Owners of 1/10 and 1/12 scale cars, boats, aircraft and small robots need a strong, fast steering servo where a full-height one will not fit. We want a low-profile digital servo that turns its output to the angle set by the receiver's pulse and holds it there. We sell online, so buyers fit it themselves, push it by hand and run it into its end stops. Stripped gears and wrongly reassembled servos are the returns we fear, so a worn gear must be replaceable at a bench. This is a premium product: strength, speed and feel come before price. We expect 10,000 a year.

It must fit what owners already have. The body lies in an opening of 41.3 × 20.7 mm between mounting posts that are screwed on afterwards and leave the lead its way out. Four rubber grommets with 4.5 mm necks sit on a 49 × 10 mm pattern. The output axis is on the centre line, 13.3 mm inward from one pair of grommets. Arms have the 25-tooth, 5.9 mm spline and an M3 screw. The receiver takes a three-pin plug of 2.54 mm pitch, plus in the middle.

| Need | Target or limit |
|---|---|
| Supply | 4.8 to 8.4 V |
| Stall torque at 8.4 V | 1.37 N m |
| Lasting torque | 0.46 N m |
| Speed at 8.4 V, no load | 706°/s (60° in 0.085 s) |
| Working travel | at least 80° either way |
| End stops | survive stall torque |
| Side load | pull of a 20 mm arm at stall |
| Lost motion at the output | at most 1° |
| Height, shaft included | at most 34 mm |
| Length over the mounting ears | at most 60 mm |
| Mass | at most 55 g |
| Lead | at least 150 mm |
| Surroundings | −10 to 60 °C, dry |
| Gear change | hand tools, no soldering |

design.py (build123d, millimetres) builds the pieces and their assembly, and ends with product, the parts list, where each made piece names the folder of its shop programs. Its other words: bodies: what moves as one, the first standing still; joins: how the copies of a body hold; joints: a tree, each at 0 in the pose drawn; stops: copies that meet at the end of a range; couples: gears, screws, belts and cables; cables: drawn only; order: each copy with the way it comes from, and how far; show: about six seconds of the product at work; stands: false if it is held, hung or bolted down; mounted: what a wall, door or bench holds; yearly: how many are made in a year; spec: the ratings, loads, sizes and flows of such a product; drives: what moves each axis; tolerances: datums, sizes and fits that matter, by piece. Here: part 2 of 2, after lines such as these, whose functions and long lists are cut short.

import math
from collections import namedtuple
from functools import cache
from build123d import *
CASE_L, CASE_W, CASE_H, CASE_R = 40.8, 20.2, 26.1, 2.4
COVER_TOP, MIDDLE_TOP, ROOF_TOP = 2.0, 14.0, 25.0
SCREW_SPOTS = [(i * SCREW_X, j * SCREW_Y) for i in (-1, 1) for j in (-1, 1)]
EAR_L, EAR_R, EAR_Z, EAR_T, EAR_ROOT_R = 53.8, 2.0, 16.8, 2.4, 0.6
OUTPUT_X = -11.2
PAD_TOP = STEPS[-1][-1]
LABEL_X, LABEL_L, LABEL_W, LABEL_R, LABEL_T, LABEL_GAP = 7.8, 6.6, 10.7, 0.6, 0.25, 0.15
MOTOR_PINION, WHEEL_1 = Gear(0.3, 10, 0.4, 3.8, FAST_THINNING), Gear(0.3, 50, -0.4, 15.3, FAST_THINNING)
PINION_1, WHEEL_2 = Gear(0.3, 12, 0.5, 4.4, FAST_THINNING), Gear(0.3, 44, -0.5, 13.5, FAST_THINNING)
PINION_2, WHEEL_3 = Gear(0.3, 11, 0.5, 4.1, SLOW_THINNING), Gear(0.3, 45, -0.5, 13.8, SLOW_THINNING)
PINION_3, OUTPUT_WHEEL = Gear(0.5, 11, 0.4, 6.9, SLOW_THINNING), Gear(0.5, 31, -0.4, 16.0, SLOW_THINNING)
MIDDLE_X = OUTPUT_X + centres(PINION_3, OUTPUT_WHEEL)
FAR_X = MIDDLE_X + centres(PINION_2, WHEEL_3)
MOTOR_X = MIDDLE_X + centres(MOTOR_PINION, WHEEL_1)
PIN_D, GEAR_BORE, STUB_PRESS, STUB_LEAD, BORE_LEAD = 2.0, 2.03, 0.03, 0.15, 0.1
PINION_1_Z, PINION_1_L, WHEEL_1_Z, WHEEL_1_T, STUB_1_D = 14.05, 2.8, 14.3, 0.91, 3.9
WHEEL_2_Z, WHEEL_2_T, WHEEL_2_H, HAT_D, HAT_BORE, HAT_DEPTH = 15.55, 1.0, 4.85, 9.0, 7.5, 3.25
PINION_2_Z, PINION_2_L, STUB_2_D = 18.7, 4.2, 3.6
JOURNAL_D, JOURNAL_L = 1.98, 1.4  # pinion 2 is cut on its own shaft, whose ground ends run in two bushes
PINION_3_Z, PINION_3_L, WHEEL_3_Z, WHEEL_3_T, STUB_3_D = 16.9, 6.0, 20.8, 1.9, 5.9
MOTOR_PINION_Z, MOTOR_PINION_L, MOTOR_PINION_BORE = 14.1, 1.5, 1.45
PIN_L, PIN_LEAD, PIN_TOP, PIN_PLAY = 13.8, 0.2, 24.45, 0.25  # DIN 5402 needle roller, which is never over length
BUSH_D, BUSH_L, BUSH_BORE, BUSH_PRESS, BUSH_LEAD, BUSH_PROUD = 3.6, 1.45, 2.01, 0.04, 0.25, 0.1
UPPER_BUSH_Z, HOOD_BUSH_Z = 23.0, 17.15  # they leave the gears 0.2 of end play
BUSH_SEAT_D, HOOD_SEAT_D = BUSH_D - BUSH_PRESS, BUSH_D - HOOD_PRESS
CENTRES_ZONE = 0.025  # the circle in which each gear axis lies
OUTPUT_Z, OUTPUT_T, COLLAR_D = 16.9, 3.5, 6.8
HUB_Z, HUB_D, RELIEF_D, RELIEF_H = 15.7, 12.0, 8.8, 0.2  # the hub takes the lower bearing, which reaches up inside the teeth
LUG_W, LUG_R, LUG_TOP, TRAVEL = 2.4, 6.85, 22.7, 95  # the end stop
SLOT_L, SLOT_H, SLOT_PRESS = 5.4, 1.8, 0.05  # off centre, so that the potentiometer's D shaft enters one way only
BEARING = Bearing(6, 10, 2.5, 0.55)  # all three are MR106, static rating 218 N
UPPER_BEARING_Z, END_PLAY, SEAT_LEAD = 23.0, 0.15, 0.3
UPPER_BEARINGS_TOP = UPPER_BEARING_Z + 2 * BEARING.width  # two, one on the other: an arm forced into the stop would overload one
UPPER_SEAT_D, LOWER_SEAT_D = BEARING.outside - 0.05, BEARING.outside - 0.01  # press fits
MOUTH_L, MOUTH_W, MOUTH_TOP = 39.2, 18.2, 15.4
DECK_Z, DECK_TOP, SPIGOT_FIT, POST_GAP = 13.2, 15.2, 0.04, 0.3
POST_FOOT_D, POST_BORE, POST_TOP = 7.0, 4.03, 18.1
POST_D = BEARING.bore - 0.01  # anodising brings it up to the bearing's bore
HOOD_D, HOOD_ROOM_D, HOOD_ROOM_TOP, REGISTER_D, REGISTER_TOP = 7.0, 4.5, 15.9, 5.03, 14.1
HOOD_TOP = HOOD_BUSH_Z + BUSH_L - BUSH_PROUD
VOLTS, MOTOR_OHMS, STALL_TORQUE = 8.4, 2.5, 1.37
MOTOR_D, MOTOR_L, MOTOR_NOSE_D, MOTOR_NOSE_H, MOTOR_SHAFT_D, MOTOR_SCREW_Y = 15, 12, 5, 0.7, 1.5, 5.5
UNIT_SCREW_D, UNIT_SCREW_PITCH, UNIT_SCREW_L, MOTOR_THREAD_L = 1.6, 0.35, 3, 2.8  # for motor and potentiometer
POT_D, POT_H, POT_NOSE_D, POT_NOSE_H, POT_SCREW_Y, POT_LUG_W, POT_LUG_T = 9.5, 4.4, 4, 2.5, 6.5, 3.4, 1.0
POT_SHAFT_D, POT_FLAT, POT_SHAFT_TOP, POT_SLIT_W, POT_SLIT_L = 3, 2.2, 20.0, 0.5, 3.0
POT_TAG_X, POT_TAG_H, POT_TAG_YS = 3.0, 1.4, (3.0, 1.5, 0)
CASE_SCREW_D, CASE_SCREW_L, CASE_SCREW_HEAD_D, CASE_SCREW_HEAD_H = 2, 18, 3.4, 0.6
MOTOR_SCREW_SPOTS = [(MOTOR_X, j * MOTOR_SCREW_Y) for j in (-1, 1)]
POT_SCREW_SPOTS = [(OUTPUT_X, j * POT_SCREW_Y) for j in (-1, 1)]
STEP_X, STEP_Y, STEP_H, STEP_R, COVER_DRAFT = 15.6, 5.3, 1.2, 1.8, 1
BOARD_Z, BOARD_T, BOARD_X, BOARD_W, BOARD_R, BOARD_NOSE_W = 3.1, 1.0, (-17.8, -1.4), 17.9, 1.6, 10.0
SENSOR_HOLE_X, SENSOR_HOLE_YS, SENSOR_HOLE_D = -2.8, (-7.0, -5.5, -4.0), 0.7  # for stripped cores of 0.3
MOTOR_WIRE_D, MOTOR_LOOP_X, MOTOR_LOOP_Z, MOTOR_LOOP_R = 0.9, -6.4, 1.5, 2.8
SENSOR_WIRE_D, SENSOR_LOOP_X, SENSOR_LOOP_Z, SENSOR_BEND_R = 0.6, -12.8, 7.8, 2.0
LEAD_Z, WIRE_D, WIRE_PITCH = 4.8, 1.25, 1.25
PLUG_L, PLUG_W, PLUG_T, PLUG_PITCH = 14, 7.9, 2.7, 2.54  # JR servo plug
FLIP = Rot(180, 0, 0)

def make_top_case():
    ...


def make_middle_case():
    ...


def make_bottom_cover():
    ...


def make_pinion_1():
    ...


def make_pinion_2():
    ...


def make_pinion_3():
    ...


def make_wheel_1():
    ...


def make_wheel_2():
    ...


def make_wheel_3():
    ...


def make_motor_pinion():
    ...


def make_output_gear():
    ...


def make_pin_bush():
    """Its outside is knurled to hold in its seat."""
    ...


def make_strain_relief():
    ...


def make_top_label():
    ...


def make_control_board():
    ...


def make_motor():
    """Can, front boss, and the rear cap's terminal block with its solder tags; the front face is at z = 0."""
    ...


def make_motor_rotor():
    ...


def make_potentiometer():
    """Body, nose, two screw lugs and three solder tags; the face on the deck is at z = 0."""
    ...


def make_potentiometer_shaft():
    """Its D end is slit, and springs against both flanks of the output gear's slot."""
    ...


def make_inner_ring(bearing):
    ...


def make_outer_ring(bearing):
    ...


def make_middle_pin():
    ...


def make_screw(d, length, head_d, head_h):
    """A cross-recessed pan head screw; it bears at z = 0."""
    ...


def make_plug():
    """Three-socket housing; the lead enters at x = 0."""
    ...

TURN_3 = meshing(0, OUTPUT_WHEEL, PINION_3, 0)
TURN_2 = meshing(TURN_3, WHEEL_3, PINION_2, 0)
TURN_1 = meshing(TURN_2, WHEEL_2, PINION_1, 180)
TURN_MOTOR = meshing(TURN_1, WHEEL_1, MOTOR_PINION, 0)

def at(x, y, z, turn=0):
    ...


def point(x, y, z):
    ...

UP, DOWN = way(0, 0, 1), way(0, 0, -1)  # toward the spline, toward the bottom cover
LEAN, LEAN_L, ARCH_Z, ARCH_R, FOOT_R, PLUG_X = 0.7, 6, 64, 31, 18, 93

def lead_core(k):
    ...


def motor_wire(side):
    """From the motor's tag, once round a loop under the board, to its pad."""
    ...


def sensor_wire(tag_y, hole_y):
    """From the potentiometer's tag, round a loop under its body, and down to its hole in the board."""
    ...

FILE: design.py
if __name__ == "__main__":
    bush = make_pin_bush()
    case_screw = make_screw(CASE_SCREW_D, CASE_SCREW_L, CASE_SCREW_HEAD_D, CASE_SCREW_HEAD_H)
    unit_screw = make_screw(UNIT_SCREW_D, UNIT_SCREW_L, 3.2, 1.3)
    inner_ring, outer_ring = make_inner_ring(BEARING), make_outer_ring(BEARING)
    assembly = Compound(children=[
        at(0, 0, 0) * make_middle_case(),  # Middle case-1
        at(0, 0, 0) * make_top_case(),  # Top case-1
        at(0, 0, 0) * make_bottom_cover(),  # Bottom cover-1
        at(LABEL_X, 0, PAD_TOP - LABEL_T) * make_top_label(),  # Top label-1
        at(0, 0, LEAD_Z) * make_strain_relief(),  # Strain relief-1
        at(0, 0, BOARD_Z) * make_control_board(),  # Control board-1
        at(MOTOR_X, 0, DECK_Z) * make_motor(),  # Motor-1
        at(MOTOR_X, 0, DECK_Z) * make_motor_rotor(),  # Motor rotor-1
        at(MOTOR_X, 0, MOTOR_PINION_Z, TURN_MOTOR) * make_motor_pinion(),  # Motor pinion-1
        at(MIDDLE_X, 0, WHEEL_1_Z, TURN_1) * make_wheel_1(),  # Wheel 1-1
        at(MIDDLE_X, 0, PINION_1_Z + PINION_1_L, TURN_1) * FLIP * make_pinion_1(),  # Pinion 1-1
        at(FAR_X, 0, WHEEL_2_Z, TURN_2) * make_wheel_2(),  # Wheel 2-1
        at(FAR_X, 0, PINION_2_Z + PINION_2_L + JOURNAL_L, TURN_2) * FLIP * make_pinion_2(),  # Pinion 2-1
        at(MIDDLE_X, 0, WHEEL_3_Z, TURN_3) * make_wheel_3(),  # Wheel 3-1
        at(MIDDLE_X, 0, PINION_3_Z, TURN_3) * make_pinion_3(),  # Pinion 3-1
        at(OUTPUT_X, 0, 0) * make_output_gear(),  # Output gear-1
        at(MIDDLE_X, 0, PIN_TOP - PIN_L) * make_middle_pin(),  # Middle pin-1
        *[at(x, 0, z) * bush for x, z in ((FAR_X, HOOD_BUSH_Z), (MIDDLE_X, UPPER_BUSH_Z), (FAR_X, UPPER_BUSH_Z))],  # Pin bush
        *[at(OUTPUT_X, 0, z) * inner_ring for z in (UPPER_BEARING_Z, UPPER_BEARING_Z + BEARING.width)],  # Upper bearing inner ring
        *[at(OUTPUT_X, 0, z) * outer_ring for z in (UPPER_BEARING_Z, UPPER_BEARING_Z + BEARING.width)],  # Upper bearing outer ring
        at(OUTPUT_X, 0, HUB_Z) * inner_ring,  # Lower bearing inner ring-1
        at(OUTPUT_X, 0, HUB_Z) * outer_ring,  # Lower bearing outer ring-1
        at(OUTPUT_X, 0, DECK_Z) * make_potentiometer(),  # Potentiometer-1
        at(OUTPUT_X, 0, DECK_Z) * make_potentiometer_shaft(),  # Potentiometer shaft-1
        *[at(x, y, DECK_Z - POT_LUG_T) * FLIP * unit_screw for x, y in POT_SCREW_SPOTS],  # Potentiometer screw
        *[at(x, y, MIDDLE_TOP) * unit_screw for x, y in MOTOR_SCREW_SPOTS],  # Motor screw with thread lock
        *[at(x, y, STEP_H) * FLIP * case_screw for x, y in SCREW_SPOTS],  # Case screw
        Pos(PLUG_X, 0, PLUG_T / 2) * make_plug(),  # Plug-1
    ])

MOTOR_UNIT = "coreless DC motor 15 x 13, 8.4 V, 25500 rpm, 10.5 mN m and 3.4 A at stall, knurled shaft 1.5"
POT_UNIT = "servo potentiometer 9.5 mm, 5k linear, 220 deg, slit D shaft 3 x 2.2"
BEARING_UNIT = "ball bearing MR106, 6 x 10 x 2.5"
BLACK = "#2b2b30 plastic"


def hinge(name, body, x, **more):
    return {"name": name, "type": "hinge", "on": "case", "moves": body, "at": point(x, 0, OUTPUT_Z), "axis": UP, **more}


def stage(follows, drive, follower, driver, between):
    return {"follows": follows, "drive": drive, "ratio": -driver.teeth / follower.teeth, "between": between}


def cable(d, colour, through):
    return {"d": d, "finish": f"{colour} plastic", "through": through}


def put(copies, side=UP, travel=30):
    return {"put": copies.split(", "), "from": side, "travel": travel}


def group(name, first, *steps):
    return {"group": name, "steps": [{"put": first.split(", ")}, *steps]}


def register_faces(x, y):
    """The four flat faces of the spigot, or of the mouth that takes it."""
    return [{"at": [*spot, MIDDLE_TOP + 0.5], "place": 0.02} for spot in ((-x, 0), (x, 0), (OUTPUT_X, -y), (OUTPUT_X, y))]


def stacked(radius, z, length, running, fit):
    """A piece in a stack of gears: its length from thrust face to thrust face, and the fit of the round on which it runs."""
    return {"datums": [[radius, 0, z], running], "features": [{"at": [radius, 0, z + length], "place": 0.02}, {"at": running, "size": fit}]}


product = {
    "name": "Low-profile digital servo",
    "yearly": 10000,
    "pieces": {
        "Top case": {"folder": "top_case", "material": "PA6-GF30", "finish": BLACK},
        "Middle case": {"folder": "middle_case", "material": "aluminium 6061-T6", "finish": "#a9abb2 anodised aluminium"},
        "Bottom cover": {"folder": "bottom_cover", "material": "PA6-GF30", "finish": BLACK},
        "Top label": {"folder": "top_label", "material": "PET", "finish": "#3a393f plastic"},
        "Strain relief": {"folder": "strain_relief", "material": "TPE", "finish": "black rubber"},
        "Control board": {"folder": "control_board", "material": "FR4", "finish": "green plastic"},
        "Output gear": {"folder": "output_gear", "material": "stainless steel 420", "finish": "stainless steel"},
        "Wheel 1": {"folder": "wheel_1", "material": "titanium grade 2", "finish": "titanium"},
        "Wheel 2": {"folder": "wheel_2", "material": "case-hardening steel 16MnCr5", "finish": "steel"},
        "Wheel 3": {"folder": "wheel_3", "material": "case-hardening steel 16MnCr5", "finish": "steel"},
        "Pinion 1": {"folder": "pinion_1", "material": "case-hardening steel 16MnCr5", "finish": "steel"},
        "Pinion 2": {"folder": "pinion_2", "material": "case-hardening steel 16MnCr5", "finish": "steel"},
        "Pinion 3": {"folder": "pinion_3", "material": "case-hardening steel 16MnCr5", "finish": "steel"},
        "Motor pinion": {"folder": "motor_pinion", "material": "brass C360", "finish": "brass"},
        "Pin bush": {"folder": "pin_bush", "material": "brass C360", "finish": "brass"},
        "Motor": {"bought": MOTOR_UNIT, "material": "steel, nickel plated", "finish": "nickel", "grams": 12.3,
                  "threads": [{"male": False, "d": UNIT_SCREW_D, "pitch": UNIT_SCREW_PITCH, "from": [0, j * MOTOR_SCREW_Y, 0], "to": [0, j * MOTOR_SCREW_Y, -MOTOR_THREAD_L]} for j in (-1, 1)]},
        "Motor rotor": {"bought": MOTOR_UNIT, "material": "stainless steel", "finish": "steel", "grams": 0.19},
        "Potentiometer": {"bought": POT_UNIT, "material": "PBT", "finish": "black plastic", "grams": 0.9},
        "Potentiometer shaft": {"bought": POT_UNIT, "material": "acetal (POM)", "finish": "black plastic", "grams": 0.1},
        "Upper bearing inner ring": {"bought": BEARING_UNIT, "material": "bearing steel 100Cr6", "finish": "steel", "grams": 0.25},
        "Upper bearing outer ring": {"bought": BEARING_UNIT, "material": "bearing steel 100Cr6", "finish": "steel", "grams": 0.3},
        "Lower bearing inner ring": {"bought": BEARING_UNIT, "material": "bearing steel 100Cr6", "finish": "steel", "grams": 0.25},
        "Lower bearing outer ring": {"bought": BEARING_UNIT, "material": "bearing steel 100Cr6", "finish": "steel", "grams": 0.3},
        "Middle pin": {"bought": "needle roller 2 x 13.8, DIN 5402", "material": "hardened steel, 60 HRC", "finish": "ground steel", "grams": 0.34},
        "Motor screw with thread lock": {"bought": "ISO7045 M1.6x3"},
        "Potentiometer screw": {"bought": "ISO7045 M1.6x3"},
        "Case screw": {"bought": "thread-forming screw 2 x 18, thin pan head, cross recess", "material": "steel", "finish": "blackened steel", "grams": 0.45,
                       "threads": [{"male": True, "d": CASE_SCREW_D, "pitch": -0.6, "from": [0, 0, -CASE_SCREW_L + 6], "to": [0, 0, -CASE_SCREW_L]}]},
        "Plug": {"bought": "JR servo plug, 3 crimped sockets, 2.54 pitch, 3 A", "material": "PA66", "finish": "black plastic", "grams": 0.5},
    },
    "bodies": {
        "case": ["Middle case-1"],
        "output": ["Output gear-1", "Upper bearing inner ring-1", "Upper bearing inner ring-2", "Lower bearing outer ring-1", "Potentiometer shaft-1"],
        "gear 3": ["Wheel 3-1", "Pinion 3-1"],
        "gear 2": ["Wheel 2-1", "Pinion 2-1"],
        "gear 1": ["Wheel 1-1", "Pinion 1-1"],
        "rotor": ["Motor rotor-1", "Motor pinion-1"],
    },
    "joins": [
        *[[f"Wheel {k}-1", f"Pinion {k}-1", "press"] for k in (1, 2, 3)],
        ["Motor pinion-1", "Motor rotor-1", "press"],
        ["Lower bearing outer ring-1", "Output gear-1", "press"],
        *[[f"Upper bearing outer ring-{k}", "Top case-1", "press"] for k in (1, 2)],
        # The three inner rings are push fits, and come off by hand when the gearbox is opened
        ["Lower bearing inner ring-1", "Middle case-1", "press"],
        *[[f"Upper bearing inner ring-{k}", "Output gear-1", "press"] for k in (1, 2)],
        ["Pin bush-1", "Middle case-1", "press"],
        *[[f"Pin bush-{k}", "Top case-1", "press"] for k in (2, 3)],
        ["Top label-1", "Top case-1", "glue"],
    ],
    "joints": [
        hinge("output", "output", OUTPUT_X, range=[-TRAVEL, TRAVEL]),  # from stop to stop; the controller keeps within 90 either way
        hinge("gear 3", "gear 3", MIDDLE_X),
        hinge("gear 2", "gear 2", FAR_X),
        hinge("gear 1", "gear 1", MIDDLE_X),
        hinge("rotor", "rotor", MOTOR_X),
    ],
    "stops": [{"joint": "output", "at": end, "between": ["Output gear-1", "Top case-1"]} for end in (-TRAVEL, TRAVEL)],
    "couples": [
        stage("gear 3", "output", PINION_3, OUTPUT_WHEEL, ["Pinion 3-1", "Output gear-1"]),
        stage("gear 2", "gear 3", PINION_2, WHEEL_3, ["Pinion 2-1", "Wheel 3-1"]),
        stage("gear 1", "gear 2", PINION_1, WHEEL_2, ["Pinion 1-1", "Wheel 2-1"]),
        stage("rotor", "gear 1", MOTOR_PINION, WHEEL_1, ["Motor pinion-1", "Wheel 1-1"]),
    ],
    "drives": [{"joint": "output", "by": ["Motor-1", "Motor rotor-1"], "rated": 0.46, "peak": STALL_TORQUE, "speed": 706, "brake": False}],
    # VBAT: 4.8 to 8.4 V from the receiver, by the plug and the lead's red and black cores to the board; 1.1 A at the rated torque.
    # A stall draws 3.2 A; plug, lead and bridge bear 5 A for those seconds, after which the controller cuts the drive back.
    # +3V3: from the board's regulator, 10 mA, for controller and potentiometer. The orange core brings the receiver's pulse.
    # Motor: the board's bridge of four MOSFETs, by two wires; it brakes by shorting the motor, and stops when the supply is taken away.
    # Potentiometer: the controller's analogue input, by three wires.
    "cables": [
        *[cable(WIRE_D, colour, lead_core(k)) for k, colour in ((-1, "black"), (0, "red"), (1, "orange"))],
        *[cable(MOTOR_WIRE_D, colour, motor_wire(j)) for j, colour in ((1, "red"), (-1, "black"))],
        *[cable(SENSOR_WIRE_D, colour, sensor_wire(*ys)) for colour, *ys in zip(("red", "yellow", "green"), POT_TAG_YS, SENSOR_HOLE_YS)],
    ],
    "order": [
        *[group(f"gear {k}", f"Pinion {k}-1", put(f"Wheel {k}-1", side)) for k, side in ((1, DOWN), (2, DOWN), (3, UP))],
        group("motor", "Motor-1, Motor rotor-1", put("Motor pinion-1")),
        group("output", "Output gear-1", put("Lower bearing inner ring-1, Lower bearing outer ring-1", DOWN)),
        group("top", "Top case-1", put("Pin bush-2, Pin bush-3", DOWN), *[put(f"Upper bearing inner ring-{k}, Upper bearing outer ring-{k}", DOWN) for k in (2, 1)]),
        # The gearbox is built on the middle case, deck up, and can be run as a unit before the board goes in
        {"put": ["Middle case-1"]},
        put("Potentiometer-1, Potentiometer shaft-1", DOWN), put("Potentiometer screw-1, Potentiometer screw-2", DOWN),
        # The hood's bush is sized last: once it is pressed in, a ball is pushed through its bore and drops out by the motor's seat
        put("Pin bush-1"), put("@gear 1", [0, -1, 0]), put("Middle pin-1"),
        put("@motor", DOWN), put("Motor screw with thread lock-1, Motor screw with thread lock-2"),
        # The output gear goes on at mid-travel, the only way that the potentiometer's shaft, as delivered, enters its slot
        put("@gear 2"), put("@output"), put("@gear 3"), put("@top"),
        # It is turned over onto its ears. The board comes programmed; lead, motor and potentiometer are soldered to it
        # beside the case, as in all such servos, and it then goes in together with relief and lead
        put("Control board-1", DOWN), put("Strain relief-1", DOWN), put("Plug-1", [0, 0, 1]), put("Bottom cover-1", DOWN),
        put("Case screw-1, Case screw-2, Case screw-3, Case screw-4", DOWN), put("Top label-1"),
    ],
    # Centre distances stay within 0.025 in each half of the case, the motor's within 0.04, and the gears' end play between 0.07 and 0.33
    "tolerances": {
        "Middle case": {"general": "ISO 2768-fH",
                        "datums": [[MIDDLE_X, CASE_W / 4, MIDDLE_TOP], [OUTPUT_X - POST_D / 2, 0, HUB_Z + 1], [OUTPUT_X, MOUTH_W / 2 - SPIGOT_FIT, MIDDLE_TOP + 0.5]],
                        "features": [{"at": [OUTPUT_X - POST_D / 2, 0, HUB_Z + 1], "size": "h7"},  # before anodising
                                     {"at": [MIDDLE_X, 0, MIDDLE_TOP - 1], "size": "JS7", "position": CENTRES_ZONE},
                                     {"at": [FAR_X + HOOD_SEAT_D / 2, 0, HOOD_TOP - 0.5], "size": "H8", "position": CENTRES_ZONE},
                                     {"at": [MOTOR_X + REGISTER_D / 2, 0, DECK_Z + 0.4], "size": "H7", "position": 2 * CENTRES_ZONE},
                                     {"at": [FAR_X + HOOD_SEAT_D / 2 - 0.3, 0, HOOD_BUSH_Z], "place": 0.03},
                                     {"at": [OUTPUT_X - POST_FOOT_D / 2 + 0.2, 0, HUB_Z], "place": 0.03},
                                     *register_faces(MOUTH_L / 2 - SPIGOT_FIT, MOUTH_W / 2 - SPIGOT_FIT)]},
        "Top case": {"datums": [[MIDDLE_X, (CASE_W + MOUTH_W) / 4, MIDDLE_TOP], [OUTPUT_X - UPPER_SEAT_D / 2, 0, UPPER_BEARING_Z + 1], [OUTPUT_X, MOUTH_W / 2, MIDDLE_TOP + 0.5]],
                     "features": [{"at": [OUTPUT_X - UPPER_SEAT_D / 2, 0, UPPER_BEARING_Z + 1], "size": "H8"},
                                  {"at": [OUTPUT_X - UPPER_SEAT_D / 2 + 0.2, 0, UPPER_BEARINGS_TOP], "place": 0.04},
                                  *[{"at": [x + BUSH_SEAT_D / 2, 0, UPPER_BUSH_Z + 0.7], "position": CENTRES_ZONE} for x in (MIDDLE_X, FAR_X)],
                                  *[{"at": [x + BUSH_SEAT_D / 2 - 0.3, 0, UPPER_BUSH_Z + BUSH_L], "place": 0.04} for x in (MIDDLE_X, FAR_X)],
                                  *register_faces(MOUTH_L / 2, MOUTH_W / 2)]},
        "Output gear": {"datums": [[LOWER_SEAT_D / 2 - 0.3, 0, HUB_Z + BEARING.width], [BEARING.bore / 2, 0, UPPER_BEARING_Z + 1]],
                        "features": [{"at": [BEARING.bore / 2, 0, UPPER_BEARING_Z + 1], "size": "h6", "ra": 0.8},
                                     {"at": [LOWER_SEAT_D / 2, 0, HUB_Z + 1], "size": "JS6", "position": 0.02, "ra": 0.8},
                                     {"at": [COLLAR_D / 2 - 0.2, 0, UPPER_BEARING_Z - END_PLAY], "place": 0.02},
                                     *[{"at": [0, y, POT_SHAFT_TOP - 0.5], "place": 0.02} for y in (POT_FLAT - (POT_SHAFT_D + SLOT_PRESS) / 2, (SLOT_PRESS - POT_SHAFT_D) / 2)]]},
        "Pin bush": stacked(BUSH_BORE / 2 + 0.4, 0, BUSH_L, [0, 0, BUSH_L / 2], "H7"),
        "Pinion 1": stacked(GEAR_BORE / 2 + 0.3, 0, PINION_1_L, [0, 0, PINION_1_L / 2], "JS9"),
        "Pinion 2": stacked(JOURNAL_D / 2 + 0.3, JOURNAL_L, PINION_2_L, [JOURNAL_D / 2, 0, JOURNAL_L / 2], "h6"),
        "Pinion 3": stacked(GEAR_BORE / 2 + 0.3, 0, PINION_3_L, [0, 0, PINION_3_L / 2], "JS9"),
    },
    "show": [{"move": {"output": 90}, "seconds": 1.2}, {"move": {"output": -90}, "seconds": 2}, {"move": {"output": 45}, "seconds": 1.2},
             {"move": {"output": -30}, "seconds": 0.9}, {"move": {"output": 0}, "seconds": 0.7}],
    "stands": False,
    "mounted": ["Top case-1"],
    "spec": {"grams": 46, "size": [None, CASE_W, EAR_L], "volts": VOLTS, "watts": 28, "celsius": [-10, 60], "mates": [["Output gear-1", "M3"]],
             "loads": [{"joint": "output", "newton_metres": STALL_TORQUE}]},
}
